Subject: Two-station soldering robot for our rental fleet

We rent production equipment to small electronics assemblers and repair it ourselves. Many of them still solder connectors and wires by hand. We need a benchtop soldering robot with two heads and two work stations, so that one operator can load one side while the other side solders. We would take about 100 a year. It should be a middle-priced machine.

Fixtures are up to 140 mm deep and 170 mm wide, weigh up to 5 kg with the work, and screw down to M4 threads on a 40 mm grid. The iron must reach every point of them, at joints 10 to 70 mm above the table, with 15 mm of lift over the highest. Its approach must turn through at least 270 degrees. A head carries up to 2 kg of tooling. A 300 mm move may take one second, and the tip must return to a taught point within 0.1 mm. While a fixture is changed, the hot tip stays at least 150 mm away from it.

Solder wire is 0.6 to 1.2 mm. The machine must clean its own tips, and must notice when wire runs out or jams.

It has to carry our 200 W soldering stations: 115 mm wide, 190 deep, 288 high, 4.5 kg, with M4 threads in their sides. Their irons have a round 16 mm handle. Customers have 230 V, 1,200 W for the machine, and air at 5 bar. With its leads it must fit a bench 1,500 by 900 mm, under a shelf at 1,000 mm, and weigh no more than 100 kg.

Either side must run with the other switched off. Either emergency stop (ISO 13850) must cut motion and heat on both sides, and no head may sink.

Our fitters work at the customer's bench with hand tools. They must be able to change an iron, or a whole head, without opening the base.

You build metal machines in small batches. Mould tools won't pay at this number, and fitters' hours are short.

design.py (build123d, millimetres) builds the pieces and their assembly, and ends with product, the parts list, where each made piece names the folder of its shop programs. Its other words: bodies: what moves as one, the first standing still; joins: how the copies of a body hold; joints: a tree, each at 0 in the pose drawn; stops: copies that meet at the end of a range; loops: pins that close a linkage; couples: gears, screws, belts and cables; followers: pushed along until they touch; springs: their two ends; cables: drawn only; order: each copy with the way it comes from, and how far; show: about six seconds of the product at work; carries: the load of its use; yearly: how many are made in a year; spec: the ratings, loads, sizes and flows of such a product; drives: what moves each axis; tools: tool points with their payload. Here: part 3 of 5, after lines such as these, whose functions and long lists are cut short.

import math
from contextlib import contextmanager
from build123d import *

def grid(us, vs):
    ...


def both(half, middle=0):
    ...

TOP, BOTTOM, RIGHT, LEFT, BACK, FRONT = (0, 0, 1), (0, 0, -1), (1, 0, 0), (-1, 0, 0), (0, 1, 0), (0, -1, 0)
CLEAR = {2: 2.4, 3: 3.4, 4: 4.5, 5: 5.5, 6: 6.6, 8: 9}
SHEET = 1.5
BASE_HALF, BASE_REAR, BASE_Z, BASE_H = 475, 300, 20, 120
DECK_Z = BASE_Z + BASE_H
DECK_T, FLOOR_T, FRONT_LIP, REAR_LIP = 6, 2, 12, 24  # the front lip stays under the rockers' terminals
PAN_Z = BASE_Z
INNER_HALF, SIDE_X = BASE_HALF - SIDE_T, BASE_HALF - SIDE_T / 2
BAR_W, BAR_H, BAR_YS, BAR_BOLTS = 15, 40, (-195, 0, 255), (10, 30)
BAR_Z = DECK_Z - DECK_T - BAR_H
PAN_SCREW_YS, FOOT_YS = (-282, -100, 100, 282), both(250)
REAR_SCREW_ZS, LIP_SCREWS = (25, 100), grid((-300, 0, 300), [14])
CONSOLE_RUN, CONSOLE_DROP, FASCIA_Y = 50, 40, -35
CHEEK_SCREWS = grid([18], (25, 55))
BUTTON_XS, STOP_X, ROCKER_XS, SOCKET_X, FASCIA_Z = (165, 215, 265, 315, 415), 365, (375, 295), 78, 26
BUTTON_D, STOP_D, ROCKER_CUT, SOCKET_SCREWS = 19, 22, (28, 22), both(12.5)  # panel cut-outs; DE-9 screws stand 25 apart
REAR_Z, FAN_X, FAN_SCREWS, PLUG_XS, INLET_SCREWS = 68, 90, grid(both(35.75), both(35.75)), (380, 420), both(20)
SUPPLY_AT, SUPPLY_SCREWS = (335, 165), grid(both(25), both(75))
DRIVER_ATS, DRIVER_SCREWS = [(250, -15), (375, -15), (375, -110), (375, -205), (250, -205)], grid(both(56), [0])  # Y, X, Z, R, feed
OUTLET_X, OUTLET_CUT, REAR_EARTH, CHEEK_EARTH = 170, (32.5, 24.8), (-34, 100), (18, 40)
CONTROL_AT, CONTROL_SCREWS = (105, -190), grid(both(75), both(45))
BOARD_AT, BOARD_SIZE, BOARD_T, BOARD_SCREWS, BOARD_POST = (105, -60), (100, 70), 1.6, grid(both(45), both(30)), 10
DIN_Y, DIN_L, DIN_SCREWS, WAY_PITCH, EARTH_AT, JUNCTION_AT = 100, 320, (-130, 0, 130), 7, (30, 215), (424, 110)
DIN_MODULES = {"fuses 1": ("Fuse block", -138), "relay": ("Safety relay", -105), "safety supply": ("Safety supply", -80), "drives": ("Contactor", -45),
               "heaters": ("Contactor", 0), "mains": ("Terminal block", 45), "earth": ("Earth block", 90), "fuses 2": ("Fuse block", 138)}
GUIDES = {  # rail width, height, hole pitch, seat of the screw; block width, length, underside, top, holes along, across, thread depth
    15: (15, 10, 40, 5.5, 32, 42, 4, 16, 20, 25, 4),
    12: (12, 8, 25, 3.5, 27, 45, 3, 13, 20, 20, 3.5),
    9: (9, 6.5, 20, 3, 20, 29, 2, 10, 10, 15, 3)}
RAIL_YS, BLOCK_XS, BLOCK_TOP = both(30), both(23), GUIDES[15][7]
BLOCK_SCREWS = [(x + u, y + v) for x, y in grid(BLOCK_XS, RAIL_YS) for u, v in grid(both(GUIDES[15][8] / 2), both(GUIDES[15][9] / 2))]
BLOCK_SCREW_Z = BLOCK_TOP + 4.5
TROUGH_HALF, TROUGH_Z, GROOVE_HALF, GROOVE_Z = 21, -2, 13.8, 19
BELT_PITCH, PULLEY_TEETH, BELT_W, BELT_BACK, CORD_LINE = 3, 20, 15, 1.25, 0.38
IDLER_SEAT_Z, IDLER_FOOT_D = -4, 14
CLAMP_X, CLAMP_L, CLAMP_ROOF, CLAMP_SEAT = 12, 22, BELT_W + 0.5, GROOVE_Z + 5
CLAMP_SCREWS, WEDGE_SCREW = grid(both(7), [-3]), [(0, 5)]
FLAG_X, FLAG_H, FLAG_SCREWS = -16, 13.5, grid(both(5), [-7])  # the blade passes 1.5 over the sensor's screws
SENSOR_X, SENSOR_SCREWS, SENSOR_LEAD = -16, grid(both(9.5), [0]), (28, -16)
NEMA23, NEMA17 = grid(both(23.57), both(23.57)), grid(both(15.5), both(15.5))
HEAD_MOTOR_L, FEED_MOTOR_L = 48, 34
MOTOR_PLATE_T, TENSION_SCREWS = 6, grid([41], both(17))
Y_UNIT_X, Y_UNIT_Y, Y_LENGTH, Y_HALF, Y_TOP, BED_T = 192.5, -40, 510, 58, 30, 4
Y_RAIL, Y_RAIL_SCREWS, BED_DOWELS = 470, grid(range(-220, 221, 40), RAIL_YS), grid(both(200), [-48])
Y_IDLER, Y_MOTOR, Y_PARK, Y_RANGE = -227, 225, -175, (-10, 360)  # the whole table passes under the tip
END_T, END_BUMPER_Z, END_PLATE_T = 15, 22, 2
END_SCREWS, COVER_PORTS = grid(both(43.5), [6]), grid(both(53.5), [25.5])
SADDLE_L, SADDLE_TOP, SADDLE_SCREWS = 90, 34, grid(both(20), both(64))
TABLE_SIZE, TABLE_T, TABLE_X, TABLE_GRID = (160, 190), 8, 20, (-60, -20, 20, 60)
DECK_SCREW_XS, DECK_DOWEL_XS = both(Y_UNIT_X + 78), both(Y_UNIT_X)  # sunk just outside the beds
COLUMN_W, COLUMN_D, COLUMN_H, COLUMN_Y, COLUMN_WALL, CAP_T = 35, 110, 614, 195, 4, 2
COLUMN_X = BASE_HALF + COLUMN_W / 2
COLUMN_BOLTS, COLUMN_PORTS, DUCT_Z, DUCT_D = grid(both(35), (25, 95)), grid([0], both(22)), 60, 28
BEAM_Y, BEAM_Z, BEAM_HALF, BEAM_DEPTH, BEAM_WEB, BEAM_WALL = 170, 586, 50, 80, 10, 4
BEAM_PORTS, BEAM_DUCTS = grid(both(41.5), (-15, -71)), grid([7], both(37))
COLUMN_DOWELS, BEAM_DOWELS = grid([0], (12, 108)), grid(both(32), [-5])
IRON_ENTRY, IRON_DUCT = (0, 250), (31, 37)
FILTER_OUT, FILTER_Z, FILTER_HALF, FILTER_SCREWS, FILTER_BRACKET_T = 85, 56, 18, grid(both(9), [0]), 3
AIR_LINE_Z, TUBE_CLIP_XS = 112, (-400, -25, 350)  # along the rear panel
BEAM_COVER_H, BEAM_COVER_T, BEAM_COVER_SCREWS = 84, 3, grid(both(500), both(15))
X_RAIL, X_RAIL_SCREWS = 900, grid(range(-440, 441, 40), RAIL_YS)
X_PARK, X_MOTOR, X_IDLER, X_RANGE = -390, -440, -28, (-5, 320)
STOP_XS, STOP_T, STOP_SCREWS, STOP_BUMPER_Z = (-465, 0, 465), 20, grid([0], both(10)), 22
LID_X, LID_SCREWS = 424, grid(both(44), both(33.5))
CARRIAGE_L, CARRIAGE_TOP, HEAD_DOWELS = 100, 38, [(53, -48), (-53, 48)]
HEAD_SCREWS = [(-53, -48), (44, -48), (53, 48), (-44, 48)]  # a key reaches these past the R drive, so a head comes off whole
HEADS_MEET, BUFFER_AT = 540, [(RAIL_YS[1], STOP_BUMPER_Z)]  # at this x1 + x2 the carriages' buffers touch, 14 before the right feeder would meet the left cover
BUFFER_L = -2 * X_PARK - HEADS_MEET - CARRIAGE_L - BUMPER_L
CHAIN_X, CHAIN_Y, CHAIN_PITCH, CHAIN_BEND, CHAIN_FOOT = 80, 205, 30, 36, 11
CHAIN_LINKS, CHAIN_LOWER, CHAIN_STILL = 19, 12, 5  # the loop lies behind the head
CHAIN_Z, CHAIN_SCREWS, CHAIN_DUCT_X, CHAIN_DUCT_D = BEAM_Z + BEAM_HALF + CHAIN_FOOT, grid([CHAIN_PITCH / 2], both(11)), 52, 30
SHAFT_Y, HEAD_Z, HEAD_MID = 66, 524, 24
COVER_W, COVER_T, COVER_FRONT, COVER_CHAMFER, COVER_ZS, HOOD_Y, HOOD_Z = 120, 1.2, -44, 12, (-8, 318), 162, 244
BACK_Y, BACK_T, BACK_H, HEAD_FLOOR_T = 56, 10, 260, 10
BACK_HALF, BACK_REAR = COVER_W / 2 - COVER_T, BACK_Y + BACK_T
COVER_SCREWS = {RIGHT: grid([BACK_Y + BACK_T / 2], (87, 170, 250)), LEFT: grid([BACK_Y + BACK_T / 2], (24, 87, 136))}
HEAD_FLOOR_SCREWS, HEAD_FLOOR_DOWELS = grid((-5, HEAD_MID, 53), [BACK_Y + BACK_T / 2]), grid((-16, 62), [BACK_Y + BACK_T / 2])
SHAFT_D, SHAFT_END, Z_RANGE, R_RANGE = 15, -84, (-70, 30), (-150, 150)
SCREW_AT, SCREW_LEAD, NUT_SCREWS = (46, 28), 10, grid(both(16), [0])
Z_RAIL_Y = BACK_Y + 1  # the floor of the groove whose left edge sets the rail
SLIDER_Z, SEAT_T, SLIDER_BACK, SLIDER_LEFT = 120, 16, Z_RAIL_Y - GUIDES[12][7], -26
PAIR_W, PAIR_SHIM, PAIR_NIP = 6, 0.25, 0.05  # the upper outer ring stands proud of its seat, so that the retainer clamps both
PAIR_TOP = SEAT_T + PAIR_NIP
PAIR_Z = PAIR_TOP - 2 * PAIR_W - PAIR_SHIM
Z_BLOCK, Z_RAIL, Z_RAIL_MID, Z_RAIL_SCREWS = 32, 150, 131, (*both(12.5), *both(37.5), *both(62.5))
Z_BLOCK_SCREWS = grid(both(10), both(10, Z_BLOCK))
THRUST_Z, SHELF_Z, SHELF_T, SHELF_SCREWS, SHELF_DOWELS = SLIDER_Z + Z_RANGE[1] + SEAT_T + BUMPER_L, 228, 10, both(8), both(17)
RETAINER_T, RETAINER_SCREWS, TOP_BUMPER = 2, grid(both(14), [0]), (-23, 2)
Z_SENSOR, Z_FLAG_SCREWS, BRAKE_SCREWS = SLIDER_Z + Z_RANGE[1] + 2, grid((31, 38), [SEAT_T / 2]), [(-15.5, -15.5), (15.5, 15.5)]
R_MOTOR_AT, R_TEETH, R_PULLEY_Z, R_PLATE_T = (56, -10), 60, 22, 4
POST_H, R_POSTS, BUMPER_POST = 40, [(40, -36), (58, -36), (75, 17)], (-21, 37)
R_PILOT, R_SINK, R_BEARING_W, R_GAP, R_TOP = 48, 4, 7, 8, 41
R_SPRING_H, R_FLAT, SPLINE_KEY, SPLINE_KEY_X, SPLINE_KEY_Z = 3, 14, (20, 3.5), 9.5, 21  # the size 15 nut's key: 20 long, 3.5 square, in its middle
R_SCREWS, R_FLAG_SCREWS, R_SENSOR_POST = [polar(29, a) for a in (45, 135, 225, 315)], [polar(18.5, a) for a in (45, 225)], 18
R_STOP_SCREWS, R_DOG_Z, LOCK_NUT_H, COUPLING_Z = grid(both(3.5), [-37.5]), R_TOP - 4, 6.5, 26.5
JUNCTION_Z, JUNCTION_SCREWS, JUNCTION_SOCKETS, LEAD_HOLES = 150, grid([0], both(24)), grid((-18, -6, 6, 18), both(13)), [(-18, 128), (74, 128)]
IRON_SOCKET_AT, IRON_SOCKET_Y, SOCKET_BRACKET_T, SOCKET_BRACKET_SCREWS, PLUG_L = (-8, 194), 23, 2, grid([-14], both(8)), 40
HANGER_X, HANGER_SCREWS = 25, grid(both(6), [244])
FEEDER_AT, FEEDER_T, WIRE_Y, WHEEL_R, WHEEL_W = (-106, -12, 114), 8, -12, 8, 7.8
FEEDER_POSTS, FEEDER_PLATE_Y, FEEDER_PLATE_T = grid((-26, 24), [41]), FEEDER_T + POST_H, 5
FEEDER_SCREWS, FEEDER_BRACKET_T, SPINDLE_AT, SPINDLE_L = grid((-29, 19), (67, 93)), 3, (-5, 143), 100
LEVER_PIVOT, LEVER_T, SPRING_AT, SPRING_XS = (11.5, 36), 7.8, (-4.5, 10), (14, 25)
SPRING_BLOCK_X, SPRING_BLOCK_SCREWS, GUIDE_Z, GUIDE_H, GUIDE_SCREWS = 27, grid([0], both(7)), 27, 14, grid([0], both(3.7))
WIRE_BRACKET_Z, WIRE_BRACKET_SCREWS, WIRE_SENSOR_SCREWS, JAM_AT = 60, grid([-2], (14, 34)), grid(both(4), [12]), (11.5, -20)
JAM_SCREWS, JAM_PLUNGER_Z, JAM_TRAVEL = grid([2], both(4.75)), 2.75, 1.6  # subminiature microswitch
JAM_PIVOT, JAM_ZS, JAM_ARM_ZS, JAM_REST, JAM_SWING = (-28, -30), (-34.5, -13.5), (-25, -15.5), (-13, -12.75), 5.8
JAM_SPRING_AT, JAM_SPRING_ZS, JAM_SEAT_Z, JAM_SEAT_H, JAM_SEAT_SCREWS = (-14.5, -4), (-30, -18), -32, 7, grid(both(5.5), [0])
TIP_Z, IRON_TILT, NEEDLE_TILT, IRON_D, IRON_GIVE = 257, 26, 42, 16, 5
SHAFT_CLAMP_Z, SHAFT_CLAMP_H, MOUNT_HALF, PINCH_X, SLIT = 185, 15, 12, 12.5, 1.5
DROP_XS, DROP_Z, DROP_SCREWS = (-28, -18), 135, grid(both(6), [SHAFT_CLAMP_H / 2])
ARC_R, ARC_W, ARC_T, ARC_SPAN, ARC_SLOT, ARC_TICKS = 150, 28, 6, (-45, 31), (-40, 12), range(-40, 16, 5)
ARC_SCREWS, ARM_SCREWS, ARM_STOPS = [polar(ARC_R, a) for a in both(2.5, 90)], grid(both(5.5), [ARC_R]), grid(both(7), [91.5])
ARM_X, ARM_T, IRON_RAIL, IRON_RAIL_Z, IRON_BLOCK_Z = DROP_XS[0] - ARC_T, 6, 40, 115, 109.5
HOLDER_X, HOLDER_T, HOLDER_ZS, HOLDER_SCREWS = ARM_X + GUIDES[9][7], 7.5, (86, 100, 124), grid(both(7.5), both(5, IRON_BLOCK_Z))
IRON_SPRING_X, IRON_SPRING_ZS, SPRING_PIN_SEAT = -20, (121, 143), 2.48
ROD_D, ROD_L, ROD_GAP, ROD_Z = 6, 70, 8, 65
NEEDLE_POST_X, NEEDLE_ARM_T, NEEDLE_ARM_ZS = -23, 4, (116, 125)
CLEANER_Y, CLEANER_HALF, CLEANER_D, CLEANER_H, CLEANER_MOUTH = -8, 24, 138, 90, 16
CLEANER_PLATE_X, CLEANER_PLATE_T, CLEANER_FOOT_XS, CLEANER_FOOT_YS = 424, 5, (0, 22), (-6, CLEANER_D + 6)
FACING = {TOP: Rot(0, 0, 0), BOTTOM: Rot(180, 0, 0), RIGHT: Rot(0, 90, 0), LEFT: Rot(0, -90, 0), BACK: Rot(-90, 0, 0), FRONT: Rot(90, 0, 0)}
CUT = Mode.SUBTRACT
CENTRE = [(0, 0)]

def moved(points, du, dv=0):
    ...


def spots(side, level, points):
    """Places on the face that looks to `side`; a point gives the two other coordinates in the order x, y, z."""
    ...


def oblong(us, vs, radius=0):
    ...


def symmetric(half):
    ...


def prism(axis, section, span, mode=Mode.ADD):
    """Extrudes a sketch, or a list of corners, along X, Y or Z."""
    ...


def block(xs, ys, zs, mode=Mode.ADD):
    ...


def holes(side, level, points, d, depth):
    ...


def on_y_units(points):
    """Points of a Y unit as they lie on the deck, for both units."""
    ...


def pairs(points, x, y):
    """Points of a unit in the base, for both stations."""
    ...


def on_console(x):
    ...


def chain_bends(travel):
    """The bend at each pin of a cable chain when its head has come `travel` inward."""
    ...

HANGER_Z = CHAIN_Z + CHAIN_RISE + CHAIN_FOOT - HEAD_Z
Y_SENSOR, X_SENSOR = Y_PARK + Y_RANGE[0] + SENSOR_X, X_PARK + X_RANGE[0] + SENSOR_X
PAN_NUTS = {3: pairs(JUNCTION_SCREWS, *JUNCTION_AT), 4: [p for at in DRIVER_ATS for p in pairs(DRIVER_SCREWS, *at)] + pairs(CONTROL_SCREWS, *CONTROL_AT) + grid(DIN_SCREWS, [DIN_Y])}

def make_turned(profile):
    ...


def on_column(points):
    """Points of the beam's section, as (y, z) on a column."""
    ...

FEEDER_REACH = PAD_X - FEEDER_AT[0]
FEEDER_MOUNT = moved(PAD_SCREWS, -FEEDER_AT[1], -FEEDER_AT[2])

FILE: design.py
def make_mains_inlet():
    with BuildPart() as part:
        prism("Z", symmetric([(16, -26, 2), (26, 0, 5), (16, 26, 2)]), (0, 3))
        prism("Z", oblong(both(13.7), both(23.7), 1), (-22, 0))
        prism("Z", symmetric([(12, -18), (12, -6), (8, -2)]), (-14, 3), CUT)
        block(both(11), (6, 18), (2, 3), CUT)
        holes(TOP, 3, grid(INLET_SCREWS, [0]), CLEAR[3], 3)
    return part.part


def make_mains_outlet():
    w, h = (size / 2 for size in OUTLET_CUT)
    with BuildPart() as part:
        prism("Z", oblong(both(w + 1.5), both(h + 1.5), 1), (0, 2))
        block(both(w - 0.1), both(h - 0.1), (-22, 0))
        prism("Y", symmetric([(w - 0.1, -7), (w + 0.5, -SHEET)]), both(4))  # spring clips
        for x, y in ((-7, -2), (0, 2), (7, -2)):
            block(both(1.2, x), both(2.5, y), (-14, 2), CUT)
    return part.part


def make_round_socket():
    return make_turned([(0, -12), (8, -12), (8, 0), (9.5, 0), (9.5, 2), (8, 2), (8, 8), (6.3, 8), (6.3, 1), (0, 1)])


def make_round_plug():  # with its coupling ring, in one
    return make_turned([(0, 1), (6.2, 1), (6.2, 8.5), (8, 8.5), (8, 3), (9.3, 3), (9.3, 12), (7.5, 12), (7.5, 28), (5, 32), (5, PLUG_L), (0, PLUG_L)])


def make_junction_block():
    """A keyed 4-pole socket for each lead, and a 20-pole one for the trunk."""
    with BuildPart() as part:
        block(both(26), both(28), (0, 3))
        block(both(26), both(20), (3, 18))
        for points, half in ((JUNCTION_SOCKETS, 4), (CENTRE, 16)):
            for x, y in points:
                prism("Z", moved([(-half, -4), (half, -4), (half, 2.5), (half - 1.5, 4), (-half, 4)], x, y), (12, 18), CUT)
        holes(TOP, 3, JUNCTION_SCREWS, CLEAR[3], 3)
    return part.part


# ---------------------------------------------------------------- places, in the order of assembly

PLACES, BODIES, JOINS, JOINTS, COUPLES, STOPS, LOOPS, SPRINGS, DRIVES, TOOLS, FLOWS = {}, {"frame": []}, [], [], [], [], [], [], [], [], []
STEPS, FOLLOWERS, EARTHS = [[]], [], {}


def flat(vector):
    return [round(c, 4) + 0.0 for c in vector]


class Site:
    """A frame of reference on one body, in which copies are placed, one step of the order at a time."""

    def __init__(self, frame=Location(), body="frame"):
        self.frame, self.body = frame, body

    def at(self, place=Location(), body=None):
        return Site(self.frame * place, body or self.body)

    def point(self, *xyz):
        return flat((self.frame * Pos(*(xyz or (0, 0, 0)))).position)

    def way(self, side):
        return flat((self.frame * Pos(*side)).position - self.frame.position)

    def copy(self, piece, place=Location()):
        PLACES.setdefault(piece, []).append(self.frame * place)
        name = f"{piece}-{len(PLACES[piece])}"
        BODIES.setdefault(self.body, []).append(name)
        return name

    def step(self, names, side=TOP, travel=60, path=None):
        STEPS[-1].append({"put": names, **({"path": [self.way(move) for move in path]} if path else {"from": self.way(side), "travel": travel})})
        return names

    def put(self, piece, place=Location(), side=TOP, travel=60):
        return self.step([self.copy(piece, place)], side, travel)[0]

    def fit(self, piece, side, level, points, travel=30):
        """Screws and the like, each along its own axis into the face that looks to `side`."""
        return self.step([self.copy(piece, place) for place in spots(side, level, points)], side, travel)

    def lay(self, piece, place):
        name = self.copy(piece, place)
        STEPS[-1].append({"put": [name], "in_place": "wound"})
        return name

    @contextmanager
    def aside(self, group, side=TOP, travel=100, path=None):
        STEPS.append([])
        yield
        steps = STEPS.pop()
        STEPS[-1].append({"group": group, "steps": steps})
        self.step(["@" + group], side, travel, path)

    def joint(self, name, kind, body, place=Location(), axis=TOP, **more):
        site = self.at(place, body)
        JOINTS.append({"name": name, "type": kind, "on": self.body, "moves": body, "at": site.point(), "axis": site.way(axis), **more})
        return site


def bearing(size, inner, outer, z, side=TOP):
    return inner.step([inner.copy(f"Inner ring {size}", Pos(0, 0, z)), outer.copy(f"Outer ring {size}", Pos(0, 0, z))], side, 50)


def grommets(site, hole, side, level, points, holder):
    JOINS.extend([name, holder, "press"] for name in site.fit(f"Grommet {hole}", side, level, points, 20))


def clinch_nuts(site, m, side, level, points, sheet):
    JOINS.extend([name, sheet, "press"] for name in site.fit(f"Clinch nut M{m}", side, level, points, 10))


def dowels(site, size, side, level, points, holder):
    """Dowels, driven in from `side` until their leading ends are at `level`; they are tight in `holder`."""
    JOINS.extend([name, holder, "press"] for name in site.fit(f"Dowel {size}", side, level, points, 50))


def earth_lug(name, site):
    EARTHS[name] = site
    site.put("Tooth washer", travel=15)
    site.put("Earth lug", Pos(0, 0, 0.5), travel=15)


def earth_stud(name, site, thickness, sheet):
    """A clinched stud for the earth alone; the coat is masked round it."""
    JOINS.append([site.put("Earth stud", Pos(0, 0, -thickness), BOTTOM, 12), sheet, "press"])
    earth_lug(name, site)
    site.put("Nut M4", Pos(0, 0, 1.5), travel=15)


SIDES = ((1, -1, "Left"), (2, 1, "Right"))
WORLD = Site()


def build_frame():
    bolts, pin = moved(grid(BAR_YS, BAR_BOLTS), 0, BAR_Z), [(BAR_YS[-1], BAR_Z + BAR_H / 2)]
    left = WORLD.put("Left side plate", Pos(-BASE_HALF, 0, BASE_Z))
    dowels(WORLD, "4x16", RIGHT, -INNER_HALF - 10, pin, left)
    bars = WORLD.step([WORLD.copy("Cross bar", Pos(0, y, BAR_Z)) for y in BAR_YS], RIGHT)
    WORLD.fit("Cap screw M6x20", LEFT, 7 - BASE_HALF, bolts)
    dowels(WORLD, "4x16", RIGHT, INNER_HALF - 6, pin, WORLD.put("Right side plate", Pos(BASE_HALF, 0, BASE_Z), RIGHT))
    WORLD.fit("Cap screw M6x20", RIGHT, BASE_HALF - 7, bolts)
    for _, s, hand in SIDES:
        grommets(WORLD, DUCT_D, (-s, 0, 0), s * INNER_HALF, [(COLUMN_Y, BASE_Z + DUCT_Z)], f"{hand} side plate-1")
    dowels(WORLD, "4x10", TOP, BAR_Z + BAR_H - 6, grid(DECK_DOWEL_XS, BAR_YS[-1:]), bars[-1])
    bond = WORLD.at(spots(BACK, BAR_YS[-1] + BAR_W / 2, [(0, BAR_Z + BAR_H / 2)])[0] * Rot(0, 0, 180))
    earth_lug("frame", bond)
    bond.fit("Button screw M4x10", TOP, 1.5, CENTRE)


def build_belt_axis(bed, axis, body, motor_x, idler_x, wall, park, span):
    """Motor, idler, sensor, blocks, belt and slide of an X or Y axis; returns the slide's site and its plate."""
    letter, seat = axis[0].upper(), Pos(motor_x, 0, 0) * Rot(0, 0, 180 * (motor_x > idler_x))
    fixed, rotor = bed.at(seat), bed.joint(f"{axis} motor", "hinge", f"{axis} rotor", seat)
    face = Pos(0, 0, -wall - MOTOR_PLATE_T)
    with bed.aside(f"{axis} drive", BOTTOM, 130):
        fixed.put("Motor plate", Pos(0, 0, -wall))
        motor = fixed.step([fixed.copy("Belt motor", face), rotor.copy("Belt rotor", face)], BOTTOM)
        fixed.fit("Cap screw M5x10", BOTTOM, -wall - MOTOR_PLATE_T - 5, NEMA23, 70)
        pulley = rotor.put("Drive pulley")
        rotor.fit("Set screw M4x5", RIGHT, 8.5, [(0, -5.25)])
    fixed.fit("Washer M5", BOTTOM, -wall - MOTOR_PLATE_T, TENSION_SCREWS, 90)
    fixed.fit("Cap screw M5x12", BOTTOM, -wall - MOTOR_PLATE_T - 1, TENSION_SCREWS, 90)

    pin, wheel = bed.at(Pos(idler_x, 0, 0)), bed.joint(f"{axis} idler", "hinge", f"{axis} idler wheel", Pos(idler_x, 0, 0))
    pin.put("Idler foot", Pos(0, 0, IDLER_SEAT_Z))  # it spreads the screw's pull, so that the clamped stack of rings takes the belt's moment
    with bed.aside(f"{axis} idler set"):
        idler = wheel.put("Idler")
        JOINS.append([bearing("685", pin, wheel, -1, BOTTOM)[1], idler, "press"])
        pin.put("Idler spacer", Pos(0, 0, 4))
        JOINS.append([bearing("685", pin, wheel, 8)[1], idler, "press"])
    pin.put("Idler shim", Pos(0, 0, 13))
    pin.fit("Button screw M5x25", TOP, 14, CENTRE, 40)

    sensor = bed.at(Pos(park + span[0] + SENSOR_X, 0, TROUGH_Z))
    sensor.put("Home sensor")
    sensor.fit(f"Cap screw M3x{wall}", TOP, 3, SENSOR_SCREWS)
    slide = bed.joint(axis, "slide", body, Pos(park, 0, 0), RIGHT, range=list(span))
    for x in reversed(BLOCK_XS):
        slide.step([slide.copy("Guide block", Pos(x, y, 0)) for y in RAIL_YS], LEFT, 170)
    belt = bed.lay(f"{letter} belt", Pos(min(motor_x, idler_x), 0, 0))

    grip = slide.at(Pos(CLAMP_X, 0, 0))
    with grip.aside(f"{axis} belt clamp", travel=40):
        clamp = grip.put("Belt clamp")
        grip.put("Belt wedge", side=BOTTOM)
    grip.fit("Cap screw M3x14", TOP, GROOVE_Z, WEDGE_SCREW)  # 0.3 N m, with the belt in; a hole in the slide leaves it in reach
    with slide.aside(f"{axis} slide"):
        plate = slide.put("Carriage" if letter == "X" else "Saddle")
        slide.put("Home flag", Pos(FLAG_X, 0, GROOVE_Z), BOTTOM)
        slide.fit("Button screw M3x6", BOTTOM, GROOVE_Z - 1, moved(FLAG_SCREWS, FLAG_X))
        if letter == "X":
            dowels(slide, "4x10", TOP, CARRIAGE_TOP - 6, HEAD_DOWELS, plate)
            for piece, level in (("Stud", 8), ("Buffer rod", 0), ("Bumper", BUFFER_L)):
                slide.fit(piece, RIGHT, CARRIAGE_L / 2 + level, BUFFER_AT)
    slide.fit("Cap screw M3x8", TOP, BLOCK_SCREW_Z, BLOCK_SCREWS)
    grip.fit("Button screw M4x12", TOP, CLAMP_SEAT, CLAMP_SCREWS)

    COUPLES.append({"follows": f"{axis} motor", "drive": axis, "ratio": -360 / (PULLEY_TEETH * BELT_PITCH), "between": [pulley, clamp], "belt": belt})
    COUPLES.append({"follows": f"{axis} idler", "drive": f"{axis} motor", "between": [idler, pulley], "belt": belt})
    DRIVES.append({"joint": axis, "by": motor, "rated": 80, "peak": 125, "speed": 500})  # 1.26 N m holding, 0.8 running, on 9.55 mm
    return slide, plate


def y_site(s):
    return WORLD.at(Pos(s * Y_UNIT_X, Y_UNIT_Y, DECK_Z + BED_T) * Rot(0, 0, 90))


def build_y_unit(n, s, deck):
    bed = y_site(s)
    dowels(bed, "4x10", TOP, -BED_T - DECK_T, BED_DOWELS, deck)
    bed.put("Y bed")
    bed.fit("Y rail", TOP, 0, grid([0], RAIL_YS))
    bed.fit("Cap screw M3x14", TOP, GUIDES[15][3], Y_RAIL_SCREWS)
    slide, saddle = build_belt_axis(bed, f"y{n}", f"table {n}", Y_MOTOR, Y_IDLER, BED_T + DECK_T, Y_PARK, Y_RANGE)
    ends = [bed.at(Rot(0, 0, turn) * Pos(Y_LENGTH / 2, 0, 0)) for turn in (180, 0)]
    for end, limit in zip(ends, Y_RANGE):
        with end.aside(f"y{n} stop {limit}"):
            end.put("Y end block")
            STOPS.append({"joint": f"y{n}", "at": limit, "between": [saddle, *end.fit("Bumper", LEFT, -END_T, [(0, END_BUMPER_Z)])]})
        end.fit("Cap screw M4x25", TOP, 15.5, grid([-END_T / 2], RAIL_YS), 45)
        end.put("Y end plate", side=RIGHT)
        end.fit("Button screw M4x10", RIGHT, END_PLATE_T, END_SCREWS)
    bed.put("Y cover")
    for end in ends:
        end.fit("Button screw M3x8", RIGHT, END_PLATE_T, COVER_PORTS)
    return slide

def build_deck():
    """The deck, with both Y units on it, is the lid of the base. It goes on when the base is wired; for service it lifts off its dowels and comes out to the front."""
    with WORLD.aside("deck", path=[(0, 0, 75), (0, -2 * BASE_REAR, 0)]):
        deck = WORLD.put("Deck", Pos(0, 0, DECK_Z))
        grommets(WORLD, 7, BOTTOM, DECK_Z - DECK_T, on_y_units(moved([SENSOR_LEAD], Y_SENSOR)), deck)
        slides = [build_y_unit(n, s, deck) for n, s, _ in SIDES]
    WORLD.fit("Sunk screw M5x16", TOP, DECK_Z - 0.15, grid(DECK_SCREW_XS, BAR_YS))
    for slide in slides:
        table = slide.put("Table", Pos(TABLE_X, 0, SADDLE_TOP))
        slide.fit("Cap screw M4x12", TOP, SADDLE_TOP + TABLE_T - 4.5, SADDLE_SCREWS)
        TOOLS.append({"on": table, "at": slide.point(TABLE_X, 0, SADDLE_TOP + TABLE_T), "payload_kg": 5})


def rocker(panel, colour, holder):
    frame, _ = panel.step([panel.copy("Rocker frame"), panel.copy(f"{colour} rocker")], TOP, 40)
    JOINS.append([frame, holder, "snap"])


CONSOLE = WORLD.at(Pos(0, -BASE_REAR, BASE_Z))


def build_console():
    with CONSOLE.aside("console", FRONT):
        panel = CONSOLE.put("Console")
        for _, s, hand in SIDES:
            cheek, inward, tab = CONSOLE.put(f"{hand} cheek", Pos(s * BASE_HALF, 0, 0), (s, 0, 0)), (-s, 0, 0), s * (INNER_HALF - SHEET)
            JOINS.append([cheek, panel, "weld"])  # TIG, ground flush
            clinch_nuts(CONSOLE, 4, inward, tab, CHEEK_SCREWS, cheek)
            earth_stud(s, CONSOLE.at(spots(inward, tab, [CHEEK_EARTH])[0] * Rot(0, 0, 90)), SHEET, cheek)
        for _, s, _ in SIDES:
            slope = CONSOLE.at(on_console(0))
            slope.fit("Push button", TOP, 0, [(s * x, 0) for x in BUTTON_XS], 40)
            slope.fit("Button nut", BOTTOM, -SHEET, [(s * x, 0) for x in BUTTON_XS])
            slope.step([slope.copy(piece, Pos(s * STOP_X, 0, 0)) for piece in ("Stop switch", "Stop knob")])
            slope.fit("Stop nut", BOTTOM, -SHEET, [(s * STOP_X, 0)], 40)
            for place, colour in zip(spots(FRONT, FASCIA_Y, [(s * x, FASCIA_Z) for x in ROCKER_XS]), ("Red", "Green")):
                rocker(CONSOLE.at(place), colour, panel)
            socket = CONSOLE.at(*spots(FRONT, FASCIA_Y, [(s * SOCKET_X, FASCIA_Z)]))
            socket.step([socket.copy("Socket shell"), socket.copy("Socket insert")])
            socket.fit("Jack screw", TOP, 0.8, grid(SOCKET_SCREWS, [0]))
            socket.at(Rot(0, 0, 90)).fit("Nut M3", BOTTOM, -SHEET, grid([0], SOCKET_SCREWS), 15)
    for _, s, _ in SIDES:
        CONSOLE.fit("Cap screw M4x16", (s, 0, 0), s * (BASE_HALF - 4.5), CHEEK_SCREWS)


PAN, REAR = WORLD.at(Pos(0, 0, PAN_Z)), WORLD.at(Pos(0, BASE_REAR, BASE_Z))


def build_pan():
    floor = PAN.put("Floor pan")
    for m, points in PAN_NUTS.items():
        clinch_nuts(PAN, m, BOTTOM, -FLOOR_T, points, floor)
    clinch_nuts(PAN, 4, FRONT, BASE_REAR - FLOOR_T, LIP_SCREWS, floor)
    earth_stud("pan", PAN.at(Pos(*EARTH_AT, 0)), FLOOR_T, floor)
    for _, s, _ in SIDES:
        board, supply, control, junction = (PAN.at(Pos(s * x, y, 0)) for x, y in (BOARD_AT, SUPPLY_AT, CONTROL_AT, JUNCTION_AT))
        JOINS.extend([post, floor, "press"] for post in board.fit("Standoff", TOP, -FLOOR_T, BOARD_SCREWS))
        board.put("IO board", Pos(0, 0, BOARD_POST - FLOOR_T))
        board.fit("Button screw M3x6", TOP, BOARD_POST - FLOOR_T + BOARD_T, BOARD_SCREWS)
        supply.put("Power supply")
        supply.fit("Button screw M4x6", BOTTOM, -FLOOR_T, SUPPLY_SCREWS)
        junction.put("Junction block")
        junction.fit("Button screw M3x8", TOP, 3, JUNCTION_SCREWS)
        control.put("Motion controller")
        control.fit("Button screw M4x6", TOP, 2, CONTROL_SCREWS)
        PAN.fit("Stepper driver", TOP, 0, [(s * x, y) for x, y in DRIVER_ATS])
        PAN.fit("Button screw M4x8", TOP, 3, [p for x, y in DRIVER_ATS for p in moved(DRIVER_SCREWS, s * x, y)])
    rail = PAN.put("DIN rail", Pos(0, DIN_Y, 0))
    PAN.fit("Button screw M4x6", TOP, 1, grid(DIN_SCREWS, [DIN_Y]))
    for piece, x in DIN_MODULES.values():
        JOINS.append([PAN.put(piece, Pos(x, DIN_Y, 0)), rail, "snap"])


def build_rear_panel():
    panel = REAR.put("Rear panel")
    clinch_nuts(REAR, 3, FRONT, 0, grid(INLET_SCREWS, [REAR_Z]), panel)
    earth_stud("rear", REAR.at(spots(FRONT, 0, [REAR_EARTH])[0] * Rot(0, 0, -90)), SHEET, panel)
    REAR.fit("Fan", FRONT, 0, grid(both(FAN_X), [REAR_Z]))
    REAR.fit("Button screw M4x12", BACK, SHEET, pairs(FAN_SCREWS, FAN_X, REAR_Z))
    REAR.fit("Mains inlet", BACK, SHEET, [(0, REAR_Z)])
    REAR.fit("Button screw M3x6", BACK, SHEET + 3, grid(INLET_SCREWS, [REAR_Z]))
    JOINS.extend([outlet, panel, "snap"] for outlet in REAR.fit("Mains outlet", BACK, SHEET, pairs(CENTRE, OUTLET_X, REAR_Z)))
    sockets = [(s * x, REAR_Z) for s in (-1, 1) for x in PLUG_XS]
    REAR.fit("Round socket", BACK, SHEET, sockets)
    REAR.fit("Socket nut", FRONT, 0, sockets)
    REAR.fit("Round plug", BACK, SHEET, sockets)
    JOINS.extend([clip, panel, "glue"] for clip in REAR.fit("Tube clip", BACK, SHEET, grid(TUBE_CLIP_XS, [AIR_LINE_Z])))


def build_electrics():
    """Pan and rear panel are fixed to the frame, and are wired from above."""
    with PAN.aside("pan", BOTTOM):
        build_pan()
    PAN.fit("Button screw M4x10", BOTTOM, -FLOOR_T, grid(both(SIDE_X), PAN_SCREW_YS))
    PAN.fit("Foot", BOTTOM, -FLOOR_T, grid(both(SIDE_X), FOOT_YS))
    with REAR.aside("rear", BACK):
        build_rear_panel()
    REAR.fit("Button screw M4x6", BACK, SHEET, LIP_SCREWS)
    REAR.fit("Button screw M4x8", BACK, SHEET, grid(both(SIDE_X), REAR_SCREW_ZS))


BEAM = WORLD.at(Pos(0, BEAM_Y, BEAM_Z) * Rot(90, 0, 0))


def build_gantry():
    with WORLD.aside("gantry", TOP, 300):
        beam = BEAM.put("Beam")
        grommets(BEAM, 7, BOTTOM, -BEAM_WEB, [(s * (X_SENSOR + SENSOR_LEAD[0]), s * SENSOR_LEAD[1]) for s in (-1, 1)], beam)
        grommets(BEAM, CHAIN_DUCT_D, BACK, BEAM_HALF, grid(both(CHAIN_DUCT_X), [BEAM_Y - CHAIN_Y]), beam)
        BEAM.fit("X rail", TOP, 0, grid([0], RAIL_YS))
        BEAM.fit("Cap screw M3x12", TOP, GUIDES[15][3], X_RAIL_SCREWS)
        carriages = [build_belt_axis(BEAM.at(Rot(0, 0, 90 + 90 * s)), f"x{n}", f"head {n}", X_MOTOR, X_IDLER, BEAM_WEB, X_PARK, X_RANGE)[1] for n, s, _ in SIDES]
        for x, ends in zip(STOP_XS, ([(1, 0, RIGHT)], [(1, 1, LEFT), (2, 1, RIGHT)], [(2, 0, LEFT)])):
            stop = BEAM.at(Pos(x, 0, 0))
            with stop.aside(f"x stop {x}"):
                stop.put("Stop block")
                for n, end, side in ends:
                    STOPS.append({"joint": f"x{n}", "at": X_RANGE[end], "between": [carriages[n - 1], *stop.fit("Bumper", side, side[0] * STOP_T / 2, [(0, STOP_BUMPER_Z)])]})
            stop.fit("Cap screw M4x25", TOP, 17.5, STOP_SCREWS, 45)
        BEAM.fit("Motor lid", BOTTOM, -BEAM_DEPTH, grid(both(LID_X), [0]))
        BEAM.fit("Button screw M3x6", BOTTOM, -BEAM_DEPTH - CAP_T, [p for x in both(LID_X) for p in moved(LID_SCREWS, x)])
        for _, s, hand in SIDES:
            column = WORLD.at(Pos(s * COLUMN_X, COLUMN_Y, BASE_Z))
            dowels(BEAM, "4x10", (s, 0, 0), s * (BASE_HALF - 6), BEAM_DOWELS, beam)
            with column.aside(f"{hand.lower()} column", (s, 0, 0), 60):
                post = column.put(f"{hand} column")
                grommets(column, 16, (-s, 0, 0), -s * COLUMN_W / 2, moved(BEAM_DUCTS, 0, BEAM_Z - BASE_Z), post)
                grommets(column, 12, (-s, 0, 0), -s * COLUMN_W / 2, moved([IRON_DUCT], 0, BEAM_Z - BASE_Z), post)
                grommets(column, 12, BACK, COLUMN_D / 2, [IRON_ENTRY], post)
            column.fit("Cap screw M5x20", (s, 0, 0), s * (COLUMN_WALL - COLUMN_W / 2), on_column(BEAM_PORTS), 60)
            column.put("Column cap", Pos(0, 0, COLUMN_H))
            column.fit("Button screw M4x10", TOP, COLUMN_H + CAP_T, COLUMN_PORTS)
        cover = BEAM.at(Pos(0, 0, BEAM_Y - COLUMN_Y + COLUMN_D / 2))
        cover.put("Beam cover")
        cover.fit("Button screw M4x8", TOP, BEAM_COVER_T, BEAM_COVER_SCREWS)
    for _, s, hand in SIDES:
        dowels(WORLD, "6x16", (s, 0, 0), s * (BASE_HALF - 11), moved(COLUMN_DOWELS, COLUMN_Y, BASE_Z), f"{hand} side plate-1")
        WORLD.fit("Cap screw M8x20", (s, 0, 0), s * (BASE_HALF + COLUMN_WALL), moved(COLUMN_BOLTS, COLUMN_Y, BASE_Z), 60)
    with FILTER.aside("air supply", BACK):
        FILTER.put("Air filter")
        FILTER.fit("Air inlet", LEFT, -FILTER_HALF, CENTRE)
        FILTER.fit("Air splitter", RIGHT, FILTER_HALF, CENTRE)
        FILTER_BRACKET.put("Filter bracket", side=FRONT)
        FILTER.fit("Button screw M4x8", FRONT, -FILTER_HALF - FILTER_BRACKET_T, FILTER_SCREWS)
    FILTER_BRACKET.fit("Button screw M4x8", BACK, FILTER_BRACKET_T, FILTER_SCREWS)


FILTER_BRACKET = WORLD.at(Pos(-COLUMN_X, COLUMN_Y + COLUMN_D / 2, BASE_Z + FILTER_Z))
FILTER = FILTER_BRACKET.at(Pos(-FILTER_OUT, FILTER_BRACKET_T + FILTER_HALF, 0))  # under the left station


SOCKET_BRACKET = Pos(IRON_SOCKET_AT[0], BACK_REAR, IRON_SOCKET_AT[1])
IRON_SOCKET = SOCKET_BRACKET * Pos(-SOCKET_BRACKET_T, IRON_SOCKET_Y, 0) * FACING[LEFT]


def head_site(n, s):
    return Site(Pos(-s * X_PARK - HEAD_MID, SHAFT_Y, HEAD_Z), f"head {n}")


def bearing_pair(housing, shaft):
    """A shim, picked to leave the upper ring 0.03 to 0.08 proud, parts the outer rings, and the retainer clamps them.
    The lock nut draws the inner ones together until the play is gone, and is locked."""
    bearing("698", shaft, housing, PAIR_Z)
    housing.put("Bearing shim", Pos(0, 0, PAIR_Z + PAIR_W), travel=20)
    bearing("698", shaft, housing, PAIR_TOP - PAIR_W)
    housing.put("Bearing retainer", Pos(0, 0, PAIR_TOP), travel=20)
    housing.fit("Button screw M3x8", TOP, PAIR_TOP + RETAINER_T, RETAINER_SCREWS)


def lock_nut(shaft):
    shaft.put("Thrust spacer", Pos(0, 0, PAIR_TOP), travel=30)
    shaft.put("Lock nut", Pos(0, 0, PAIR_TOP + 3), travel=30)


def build_head(n, s):
    """It homes in this order: Z up, X 40 inward, R (its flag tells the way), then X and Y; so the iron's mount never turns beside a column."""
    head = head_site(n, s)
    slider = head.joint(f"z{n}", "slide", f"slider {n}", Pos(0, 0, SLIDER_Z), range=list(Z_RANGE))
    shaft = slider.joint(f"r{n}", "hinge", f"shaft {n}", Pos(0, 0, -SLIDER_Z), range=list(R_RANGE))  # within 40 of the left park place the controller keeps it over -105
    sleeve = head.joint(f"r{n} sleeve", "hinge", f"sleeve {n}")
    r_rotor = head.joint(f"r{n} motor", "hinge", f"r{n} rotor", Pos(*R_MOTOR_AT, 0))
    screw = head.joint(f"z{n} motor", "hinge", f"z{n} screw", Pos(*SCREW_AT, THRUST_Z))

    backplate = head.put("Backplate", Pos(0, BACK_Y, 0), FRONT)
    head.fit("Button screw M5x20", FRONT, BACK_Y, moved(HEAD_SCREWS, HEAD_MID, BEAM_Z - HEAD_Z))
    upright = FACING[FRONT] * Rot(0, 0, 90)
    rail = head.at(Pos(0, Z_RAIL_Y, Z_RAIL_MID) * upright)
    rail.put("Z rail")
    rail.fit("Cap screw M3x10", TOP, GUIDES[12][3], grid(Z_RAIL_SCREWS, [0]))
    slider.put("Z guide block", Pos(0, Z_RAIL_Y, Z_BLOCK) * upright)
    head.fit("Sensor post", FRONT, BACK_Y, moved(SENSOR_SCREWS, 0, R_TOP + 0.5))
    for place in (Pos(SLIDER_LEFT - 0.5, BACK_Y, Z_SENSOR) * upright, Pos(0, BACK_Y - R_SENSOR_POST, R_TOP + 0.5) * FACING[FRONT]):
        head.at(place).put("Home sensor")
        head.at(place).fit("Cap screw M3x8", TOP, 3, SENSOR_SCREWS)

    with head.aside(f"r{n} drive", FRONT, 130):
        floor = head.put("Head floor")
        head.put("Wave spring", Pos(0, 0, -R_SINK - R_SPRING_H))  # it preloads both bearings, through the inner spacer, against the housing's lip
        with head.aside(f"r{n} spindle"):
            head.put("R housing")
            bearing("6806", sleeve, head, R_BEARING_W + R_GAP - R_SINK, BOTTOM)
            sleeve.put("R inner spacer", Pos(0, 0, R_BEARING_W - R_SINK), BOTTOM)
            bearing("6806", sleeve, head, -R_SINK, BOTTOM)
            sleeve.put("R sleeve", side=BOTTOM)
            with sleeve.aside(f"r{n} keyed nut"):
                spline_nut = sleeve.put("Spline nut")
                sleeve.fit("Spline key", RIGHT, SPLINE_KEY_X, [(0, SPLINE_KEY_Z)])
            wheel = sleeve.put("R pulley", Pos(0, 0, R_PULLEY_Z))
            sleeve.fit("Set screw M4x8", LEFT, -R_FLAT - 8, [(0, R_DOG_Z)])
            sleeve.fit("Cap screw M3x6", BACK, 22, [(0, R_DOG_Z)])
            sleeve.put("R flag", Pos(0, 0, R_TOP))
            sleeve.fit("Button screw M3x6", TOP, R_TOP + 1, R_FLAG_SCREWS)
        head.fit("Button screw M4x16", BOTTOM, -HEAD_FLOOR_T, R_SCREWS)
        head.fit("Post", TOP, 0, R_POSTS + [BUMPER_POST])
        head.fit("Button screw M4x16", BOTTOM, -HEAD_FLOOR_T, R_POSTS + [BUMPER_POST])
        low = head.fit("Bumper", TOP, POST_H, [BUMPER_POST])
        with head.aside(f"r{n} motor set"):
            plate, face = head.at(Pos(*R_MOTOR_AT, 0)), Pos(0, 0, POST_H + R_PLATE_T) * FACING[BOTTOM]
            plate.put("R motor plate", Pos(0, 0, POST_H))
            r_motor = plate.step([plate.copy("R motor", face), r_rotor.copy("R rotor", face)])
            plate.fit("Button screw M3x8", BOTTOM, POST_H, NEMA17)
            pinion = r_rotor.put("R drive pulley", Pos(0, 0, R_PULLEY_Z + 9) * FACING[BOTTOM], BOTTOM)
            r_rotor.fit("Set screw M3x5", RIGHT, 7, [(0, R_PULLEY_Z + 13.5)])
        head.fit("Button screw M4x10", TOP, POST_H + R_PLATE_T, R_POSTS, 70)
        belt = head.lay("R belt", Pos(0, 0, R_PULLEY_Z) * Rot(0, 0, math.degrees(math.atan2(R_MOTOR_AT[1], R_MOTOR_AT[0]))))
        head.put("R stop", side=FRONT, travel=30)
        head.fit("Button screw M3x16", BOTTOM, -HEAD_FLOOR_T, R_STOP_SCREWS)
    dowels(head, "4x16", BOTTOM, 16 - HEAD_FLOOR_T, HEAD_FLOOR_DOWELS, floor)
    head.fit("Button screw M5x20", BOTTOM, -HEAD_FLOOR_T, HEAD_FLOOR_SCREWS)

    with slider.aside(f"z{n} slider set", TOP, 250):
        arm = slider.put("Z slider")
        bearing_pair(slider, shaft.at(Pos(0, 0, SLIDER_Z)))
        ball_nut = slider.put("Ball nut", Pos(*SCREW_AT, 0), BOTTOM)
        slider.fit("Cap screw M4x16", BOTTOM, -8, moved(NUT_SCREWS, *SCREW_AT))
        ball_screw = screw.put("Ball screw", Pos(0, 0, PAIR_Z), travel=170)
        slider.put("Z flag", Pos(SLIDER_LEFT, 0, 0), LEFT)
        slider.fit("Button screw M3x6", LEFT, SLIDER_LEFT - 1, Z_FLAG_SCREWS)
    spline = shaft.put("Spline shaft", side=BOTTOM, travel=190)
    slider.fit("Cap screw M3x12", FRONT, SLIDER_BACK - 9, Z_BLOCK_SCREWS, 18)  # once the shaft has centred the slider
    lock_nut(shaft.at(Pos(0, 0, SLIDER_Z)))

    def fix_shelf(z):
        dowels(head, "4x16", BACK, BACK_REAR - 16, moved(grid(SHELF_DOWELS, [z]), SCREW_AT[0]), backplate)
        head.fit("Cap screw M4x12", BACK, BACK_REAR - 4.5, moved(grid(SHELF_SCREWS, [z]), SCREW_AT[0]))

    thrust = head.at(Pos(*SCREW_AT, THRUST_Z))
    with thrust.aside(f"z{n} thrust set"):
        thrust.put("Thrust block")
        bearing_pair(thrust, screw)
        high = thrust.fit("Bumper", BOTTOM, 0, [TOP_BUMPER])
    fix_shelf(THRUST_Z + SEAT_T / 2)
    lock_nut(screw)
    screw.put("Coupling", Pos(0, 0, COUPLING_Z))
    with thrust.aside(f"z{n} motor set"):
        thrust.put("Z motor shelf", Pos(0, 0, SHELF_Z - THRUST_Z))
        face = Pos(0, 0, SHELF_Z + SHELF_T - THRUST_Z) * FACING[BOTTOM]
        case, rotor = thrust.at(face), screw.at(face)
        z_motor = case.step([case.copy("Z motor"), rotor.copy("Z rotor")], BOTTOM)
        case.fit("Cap screw M3x14", TOP, SHELF_T, NEMA17)
        case.step([case.copy("Z brake", Pos(0, 0, -HEAD_MOTOR_L)), rotor.copy("Brake disc", Pos(0, 0, -HEAD_MOTOR_L))], BOTTOM)
        case.fit("Cap screw M3x10", BOTTOM, -HEAD_MOTOR_L - 6, BRAKE_SCREWS)
    fix_shelf(SHELF_Z + SHELF_T / 2)
    screw.fit("Set screw M4x6", RIGHT, 8.5, [(0, COUPLING_Z + 5)])
    screw.fit("Set screw M4x6", RIGHT, 8, [(0, COUPLING_Z + 20)])
    head.fit("Junction block", BACK, BACK_REAR, [(HEAD_MID, JUNCTION_Z)])
    head.fit("Cap screw M3x8", BACK, BACK_REAR + 3, moved(JUNCTION_SCREWS, HEAD_MID, JUNCTION_Z))
    with head.aside(f"iron socket {n}", BACK):
        head.put("Socket bracket", SOCKET_BRACKET)
        head.at(IRON_SOCKET).put("Round socket")
        head.at(IRON_SOCKET).fit("Socket nut", BOTTOM, -SOCKET_BRACKET_T, CENTRE)
    head.at(SOCKET_BRACKET).fit("Button screw M4x8", BACK, SOCKET_BRACKET_T, SOCKET_BRACKET_SCREWS)

    STOPS.extend([{"joint": f"z{n}", "at": Z_RANGE[0], "between": [arm, *low]}, {"joint": f"z{n}", "at": Z_RANGE[1], "between": [arm, *high]}])
    COUPLES.extend([{"follows": f"z{n} motor", "drive": f"z{n}", "ratio": -360 / SCREW_LEAD, "between": [ball_screw, ball_nut], "unit": True},
                    {"follows": f"r{n} sleeve", "drive": f"r{n}", "ratio": 1, "between": [spline_nut, spline]},
                    {"follows": f"r{n} motor", "drive": f"r{n} sleeve", "ratio": R_TEETH / PULLEY_TEETH, "between": [pinion, wheel], "belt": belt}])
    DRIVES.extend([{"joint": f"z{n}", "by": z_motor, "rated": 130, "peak": 260, "speed": 200, "brake": True},  # 0.5 N m holding, 0.25 running, 10 mm lead
                   {"joint": f"r{n}", "by": r_motor, "rated": 0.8, "peak": 1.2, "speed": 300}])  # the same motor through 3:1
    return head, shaft


def build_feeder(n, head):
    feeder = head.at(Pos(*FEEDER_AT))
    rotor = feeder.joint(f"feed{n}", "hinge", f"feed{n} rotor", *spots(FRONT, 0, [(-WHEEL_R, 0)]))
    pivot = feeder.joint(f"pinch{n}", "hinge", f"pinch lever {n}", *spots(FRONT, 0, [LEVER_PIVOT]), range=[0, 3])
    lever = feeder.at(body=pivot.body)
    roller = lever.joint(f"pinch wheel{n}", "hinge", f"pinch wheel {n}", *spots(FRONT, -LEVER_T - 0.1, [(WHEEL_R, 0)]))
    outlet = feeder.at(body=feeder.joint(f"jam{n}", "hinge", f"jam lever {n}", *spots(FRONT, 0, [JAM_PIVOT]), range=[-JAM_SWING, 0]).body)
    switch_at, rear = Pos(JAM_AT[0], 0, JAM_AT[1]), FEEDER_PLATE_Y + FEEDER_PLATE_T
    button = feeder.joint(f"jam plunger{n}", "slide", f"jam plunger {n}", switch_at, RIGHT, range=[0, JAM_TRAVEL])

    feeder.put("Feeder bracket", Pos(0, rear, 0), LEFT)
    feeder.fit("Button screw M4x12", LEFT, FEEDER_REACH - FEEDER_BRACKET_T, FEEDER_MOUNT)
    with feeder.aside(f"feeder {n}", FRONT):
        feeder.put("Feeder body")
        guide = feeder.at(Pos(0, 0, GUIDE_Z))
        guide.put("Guide holder", side=FRONT)
        guide.fit("Cap screw M3x8", BACK, FEEDER_T - 4, GUIDE_SCREWS)
        guide.put("Inlet tube", Pos(0, WIRE_Y, GUIDE_H / 2) * FACING[BOTTOM])
        guide.fit("Set screw M3x5", FRONT, WIRE_Y - 7.5, CENTRE)
        motor = feeder.step([feeder.copy("Feed motor", *spots(FRONT, FEEDER_T, [(-WHEEL_R, 0)])), rotor.copy("Feed rotor", Pos(0, 0, -FEEDER_T))], BACK)
        feeder.fit("Cap screw M3x8", FRONT, 3.5, moved(NEMA17, -WHEEL_R))
        wheel = rotor.put("Feed wheel", Pos(0, 0, LEVER_T + 0.1))
        rotor.fit("Set screw M3x5", RIGHT, 7, [(0, LEVER_T - 3.4)])
        adjuster = feeder.at(Pos(SPRING_BLOCK_X, 0, SPRING_AT[1]))
        adjuster.put("Spring block", side=FRONT)
        adjuster.fit("Cap screw M3x10", BACK, FEEDER_T - 4, SPRING_BLOCK_SCREWS)
        lever.put("Pinch lever", side=FRONT)
        feeder.fit("Shoulder screw", FRONT, 0, [LEVER_PIVOT])
        pinch_wheel = roller.put("Pinch wheel")
        lever.fit("Shoulder screw", FRONT, -LEVER_T, [(WHEEL_R, 0)])
        spring = feeder.fit("Pinch spring", RIGHT, SPRING_XS[0], [SPRING_AT])[0]
        feeder.fit("Thin nut M5", RIGHT, SPRING_BLOCK_X + 5, [SPRING_AT])
        feeder.fit("Cap screw M5x12", RIGHT, SPRING_XS[1] + 12, [SPRING_AT])
        switch, plunger = feeder.step([feeder.copy("Jam switch", switch_at), button.copy("Jam plunger")], FRONT)
        feeder.fit("Cap screw M2x12", FRONT, -6.5, moved(JAM_SCREWS, *JAM_AT))
        rest = feeder.fit("Cap screw M3x6", FRONT, 0, [JAM_REST])[0]
        jam_lever = outlet.put("Jam lever", side=FRONT)
        feeder.fit("Shoulder screw", FRONT, 0, [JAM_PIVOT])
        seat = feeder.at(Pos(JAM_SPRING_AT[0], 0, JAM_SEAT_Z))
        seat.put("Jam seat", side=FRONT)
        seat.fit("Cap screw M3x10", BACK, FEEDER_T - 4, JAM_SEAT_SCREWS)
        jam_spring = feeder.put("Jam spring", Pos(*JAM_SPRING_AT, JAM_SPRING_ZS[0]), BOTTOM)
        feeder.fit("Set screw M5x12", BOTTOM, JAM_SPRING_ZS[0] - 12, [JAM_SPRING_AT])
        feeder.fit("Thin nut M5", BOTTOM, JAM_SEAT_Z - JAM_SEAT_H / 2, [JAM_SPRING_AT])
        outlet.fit("Tube fitting", BOTTOM, JAM_ZS[0], [(0, WIRE_Y)])
        feeder.fit("Post", BACK, FEEDER_T, FEEDER_POSTS)
        feeder.fit("Button screw M4x16", FRONT, 0, FEEDER_POSTS)
        feeder.put("Feeder plate", Pos(0, FEEDER_PLATE_Y, 0), BACK)
        feeder.fit("Spool spindle", FRONT, FEEDER_PLATE_Y, [SPINDLE_AT])
        feeder.fit("Button screw M4x12", BACK, rear, FEEDER_POSTS + [SPINDLE_AT])
        feeder.fit("Thumb screw", FRONT, FEEDER_PLATE_Y - SPINDLE_L, [SPINDLE_AT])
        with feeder.aside(f"wire bracket {n}", FRONT):
            bracket = feeder.put("Wire bracket", Pos(0, FEEDER_PLATE_Y, WIRE_BRACKET_Z))
            clinch_nuts(feeder, 3, BOTTOM, WIRE_BRACKET_Z, moved(WIRE_SENSOR_SCREWS, 0, WIRE_Y), bracket)
        feeder.fit("Button screw M3x6", FRONT, FEEDER_PLATE_Y - SHEET, moved(WIRE_BRACKET_SCREWS, 0, WIRE_BRACKET_Z))
        sensor = feeder.at(Pos(0, WIRE_Y, WIRE_BRACKET_Z + SHEET))
        sensor.put("Wire sensor", side=FRONT)
        sensor.fit("Cap screw M3x10", TOP, 6, WIRE_SENSOR_SCREWS)
    feeder.fit("Cap screw M3x8", FRONT, FEEDER_PLATE_Y, FEEDER_SCREWS)

    STOPS.append({"joint": f"pinch{n}", "at": 0, "between": [pinch_wheel, wheel]})
    STOPS.extend([{"joint": f"jam{n}", "at": 0, "between": [jam_lever, rest]}, {"joint": f"jam{n}", "at": -JAM_SWING, "between": [jam_lever, switch]}])
    FOLLOWERS.append({"joint": f"jam plunger{n}", "between": [plunger, jam_lever], "toward": -1})
    SPRINGS.append({"copy": jam_spring, "from": [head.body, feeder.point(*JAM_SPRING_AT, JAM_SPRING_ZS[0])], "to": [outlet.body, feeder.point(*JAM_SPRING_AT, JAM_SPRING_ZS[1])]})
    SPRINGS.append({"copy": spring, "from": [lever.body, feeder.point(SPRING_XS[0], *SPRING_AT)], "to": [head.body, feeder.point(SPRING_XS[1], *SPRING_AT)]})
    COUPLES.append({"follows": f"pinch wheel{n}", "drive": f"feed{n}", "between": [pinch_wheel, wheel], "friction": True})  # in use the wire lies between them
    DRIVES.append({"joint": f"feed{n}", "by": motor, "rated": 0.25, "peak": 0.3, "speed": 360})  # 50 mm of wire a second


NEEDLE_AT = Pos(0, -round((ROD_Z - ROD_GAP - 2) * math.tan(math.radians(NEEDLE_TILT)), 1), ROD_Z - ROD_GAP)


def cross_clamp(site, side):
    site.put("Cross clamp", side=side, travel=25)
    return site


def clamp_screw(clamp, side):
    clamp.fit("Cap screw M4x8", side, side[0] * (ROD_GAP / 2 + ROD_D / 2 + 8), CENTRE, 12)


def build_iron_mount(n, shaft):
    mount = shaft.at(Pos(0, 0, TIP_Z - HEAD_Z))
    lean = mount.at(Rot(-IRON_TILT, 0, 0))
    iron = lean.joint(f"give{n}", "slide", f"iron {n}", range=[0, IRON_GIVE])
    sprung = mount.at(body=iron.body)

    with mount.aside(f"iron mount {n}", BOTTOM, 20):
        clamp = mount.put("Shaft clamp", Pos(0, 0, SHAFT_CLAMP_Z))
        mount.put("Drop bar", Pos(sum(DROP_XS) / 2, 0, DROP_Z), LEFT)
        mount.fit("Cap screw M4x12", LEFT, DROP_XS[0] + 4.5, moved(DROP_SCREWS, 0, SHAFT_CLAMP_Z))
        mount.put("Arc plate", Pos(ARM_X, 0, 0), LEFT)
        mount.fit("Washer M4", LEFT, ARM_X, ARC_SCREWS)
        mount.fit("Button screw M4x16", LEFT, ARM_X - 0.8, ARC_SCREWS)
        along = FACING[RIGHT]
        with lean.aside(f"iron slide {n}", LEFT):
            lean.put("Iron arm", Pos(ARM_X, 0, ARC_R))
            lean.put("Iron rail", Pos(ARM_X, 0, IRON_RAIL_Z) * along, RIGHT)
            lean.fit("Cap screw M3x8", RIGHT, ARM_X + GUIDES[9][3], grid([0], both(GUIDES[9][2] / 2, IRON_RAIL_Z)))
            rest = lean.fit("Cap screw M4x6", RIGHT, ARM_X, ARM_STOPS)[0]
            runner = iron.put("Iron guide block", Pos(ARM_X, 0, IRON_BLOCK_Z) * along)
        holder = iron.put("Iron holder", Pos(0, 0, HOLDER_ZS[0]), RIGHT)
        with sprung.aside(f"needle post {n}", RIGHT):
            sprung.put("Needle arm")
            sprung.put("Needle post", Pos(NEEDLE_POST_X, 0, NEEDLE_ARM_ZS[0]), BOTTOM)
            sprung.fit("Button screw M5x16", TOP, NEEDLE_ARM_ZS[1], [(NEEDLE_POST_X, 0)])
        iron.fit("Cap screw M3x14", RIGHT, HOLDER_X + HOLDER_T + NEEDLE_ARM_T, HOLDER_SCREWS)
        spring = lean.put("Iron spring", Pos(IRON_SPRING_X, 0, IRON_SPRING_ZS[0]))
        seat = lean.put("Spring seat", Pos(DROP_XS[0], 0, ARC_R))
        lean.fit("Cap screw M4x25", LEFT, ARM_X - ARM_T, ARM_SCREWS)
        pin = lean.put("Spring pin", Pos(IRON_SPRING_X, 0, IRON_SPRING_ZS[0] + IRON_GIVE))
        handle = iron.put("Iron handle", travel=100)
        iron.put("Iron tip", side=BOTTOM)
        iron.put("Tip nut", side=BOTTOM)
        iron.fit("Cap screw M4x20", FRONT, -MOUNT_HALF, [(PINCH_X, sum(HOLDER_ZS[:2]) / 2)])

        first = cross_clamp(sprung.at(Pos(NEEDLE_POST_X + ROD_GAP / 2, 0, ROD_Z)), BOTTOM)
        clamp_screw(first, LEFT)
        sprung.fit("Clamp rod", FRONT, 10, [(NEEDLE_POST_X + ROD_GAP, ROD_Z)])
        clamp_screw(first, RIGHT)
        second = cross_clamp(sprung.at(Pos(NEEDLE_POST_X + ROD_GAP, 0, ROD_GAP / 2) * NEEDLE_AT * FACING[LEFT]), FRONT)
        clamp_screw(second, RIGHT)
        needle = sprung.at(NEEDLE_AT * Rot(NEEDLE_TILT, 0, 0))
        needle.fit("Needle stem", RIGHT, 0, CENTRE)
        second.fit("Set screw M4x5", LEFT, -12, CENTRE, 12)
        needle.put("Needle", travel=80)
        needle.fit("Cap screw M3x8", RIGHT, 10, CENTRE)
    mount.fit("Cap screw M4x20", FRONT, -MOUNT_HALF, [(PINCH_X, SHAFT_CLAMP_Z + SHAFT_CLAMP_H / 2)])

    JOINS.extend([[clamp, f"Spline shaft-{n}", "clamp"], [holder, handle, "clamp"], [pin, seat, "press"]])
    STOPS.extend([{"joint": f"give{n}", "at": 0, "between": [runner, rest]}, {"joint": f"give{n}", "at": IRON_GIVE, "between": [holder, pin]}])
    SPRINGS.append({"copy": spring, "from": [iron.body, lean.point(IRON_SPRING_X, 0, IRON_SPRING_ZS[0])], "to": [shaft.body, lean.point(IRON_SPRING_X, 0, IRON_SPRING_ZS[1])]})
    TOOLS.append({"on": clamp, "at": mount.point(), "payload_kg": 2})


def chain_sites(n, s):
    """The site of each link, from the fixed end; its z points out of the loop."""
    place, sites = Pos(s * CHAIN_X, CHAIN_Y, CHAIN_Z) * Rot(0, 0, 90 - 90 * s) * FACING[BOTTOM], []
    for k, bend in enumerate(chain_bends(0)):
        place = place * Pos(CHAIN_PITCH * bool(k), 0, 0) * Rot(0, bend, 0)
        sites.append(Site(place, "frame" if k < CHAIN_STILL else f"head {n}" if k == CHAIN_LINKS - 1 else f"chain {n} link {k}"))
    return sites


def build_chain(n, s, head):
    hanger = head.at(Pos(HEAD_MID - s * HANGER_X, BACK_REAR, 0))
    hanger.put("Chain hanger", Pos(0, 0, HANGER_Z), BACK)
    hanger.fit("Button screw M4x10", BACK, 3, HANGER_SCREWS)
    sites = chain_sites(n, s)
    for end in (sites[-1], sites[0]):
        last = end.put("Chain end", side=BOTTOM)
        end.fit("Button screw M3x8", BOTTOM, 7.5, CHAIN_SCREWS)
    for k, (before, link) in enumerate(zip(sites, sites[1:-1]), 1):
        previous, last = last, link.copy("Chain link")
        STEPS[-1].append({"put": [last], "in_place": "opened"})  # its cheeks are sprung over the pins of the link before
        if k < CHAIN_STILL:
            JOINS.append([last, previous, "linked"])  # these links never leave the beam, so their pins are no joints
        else:
            bend = chain_bends(0)[k]
            link.at(body=before.body).joint(f"chain{n} pin {k}", "hinge", link.body, axis=BACK, range=[-bend - 2, CHAIN_BEND + 2 - bend], limp=k > CHAIN_STILL)
    LOOPS.append({"between": [sites[-2].body, head.body], "at": sites[-1].point(), "axis": sites[-1].way(BACK)})


def build_head_cover(n, head):
    """It comes off alone, forward past the feeder's pad and then up."""
    with head.aside(f"cover {n}", path=[(0, -BACK_T - 3, 0), (0, 0, 340)]):
        cover = head.put("Head cover", Pos(HEAD_MID, 0, 0))
        JOINS.append([head.put("Head lid", Pos(HEAD_MID, 0, COVER_ZS[1])), cover, "weld"])  # TIG, ground flush
    (left, right), (clip, *plain) = both(COVER_W / 2, HEAD_MID), COVER_SCREWS[LEFT]
    head.fit("Button screw M4x8", RIGHT, right, COVER_SCREWS[RIGHT], 12)
    head.fit("Button screw M4x8", LEFT, left, plain, 12)
    head.put("Lead clip", Pos(left, *clip), LEFT, 12)
    head.fit("Button screw M4x10", LEFT, left - 1, [clip], 25)

def cleaner_site(s):
    return WORLD.at(Pos(-s * X_PARK - HEAD_MID, CLEANER_Y, DECK_Z + CLEANER_PLATE_T))


JET_CLAMP_Z = CLEANER_H + 8
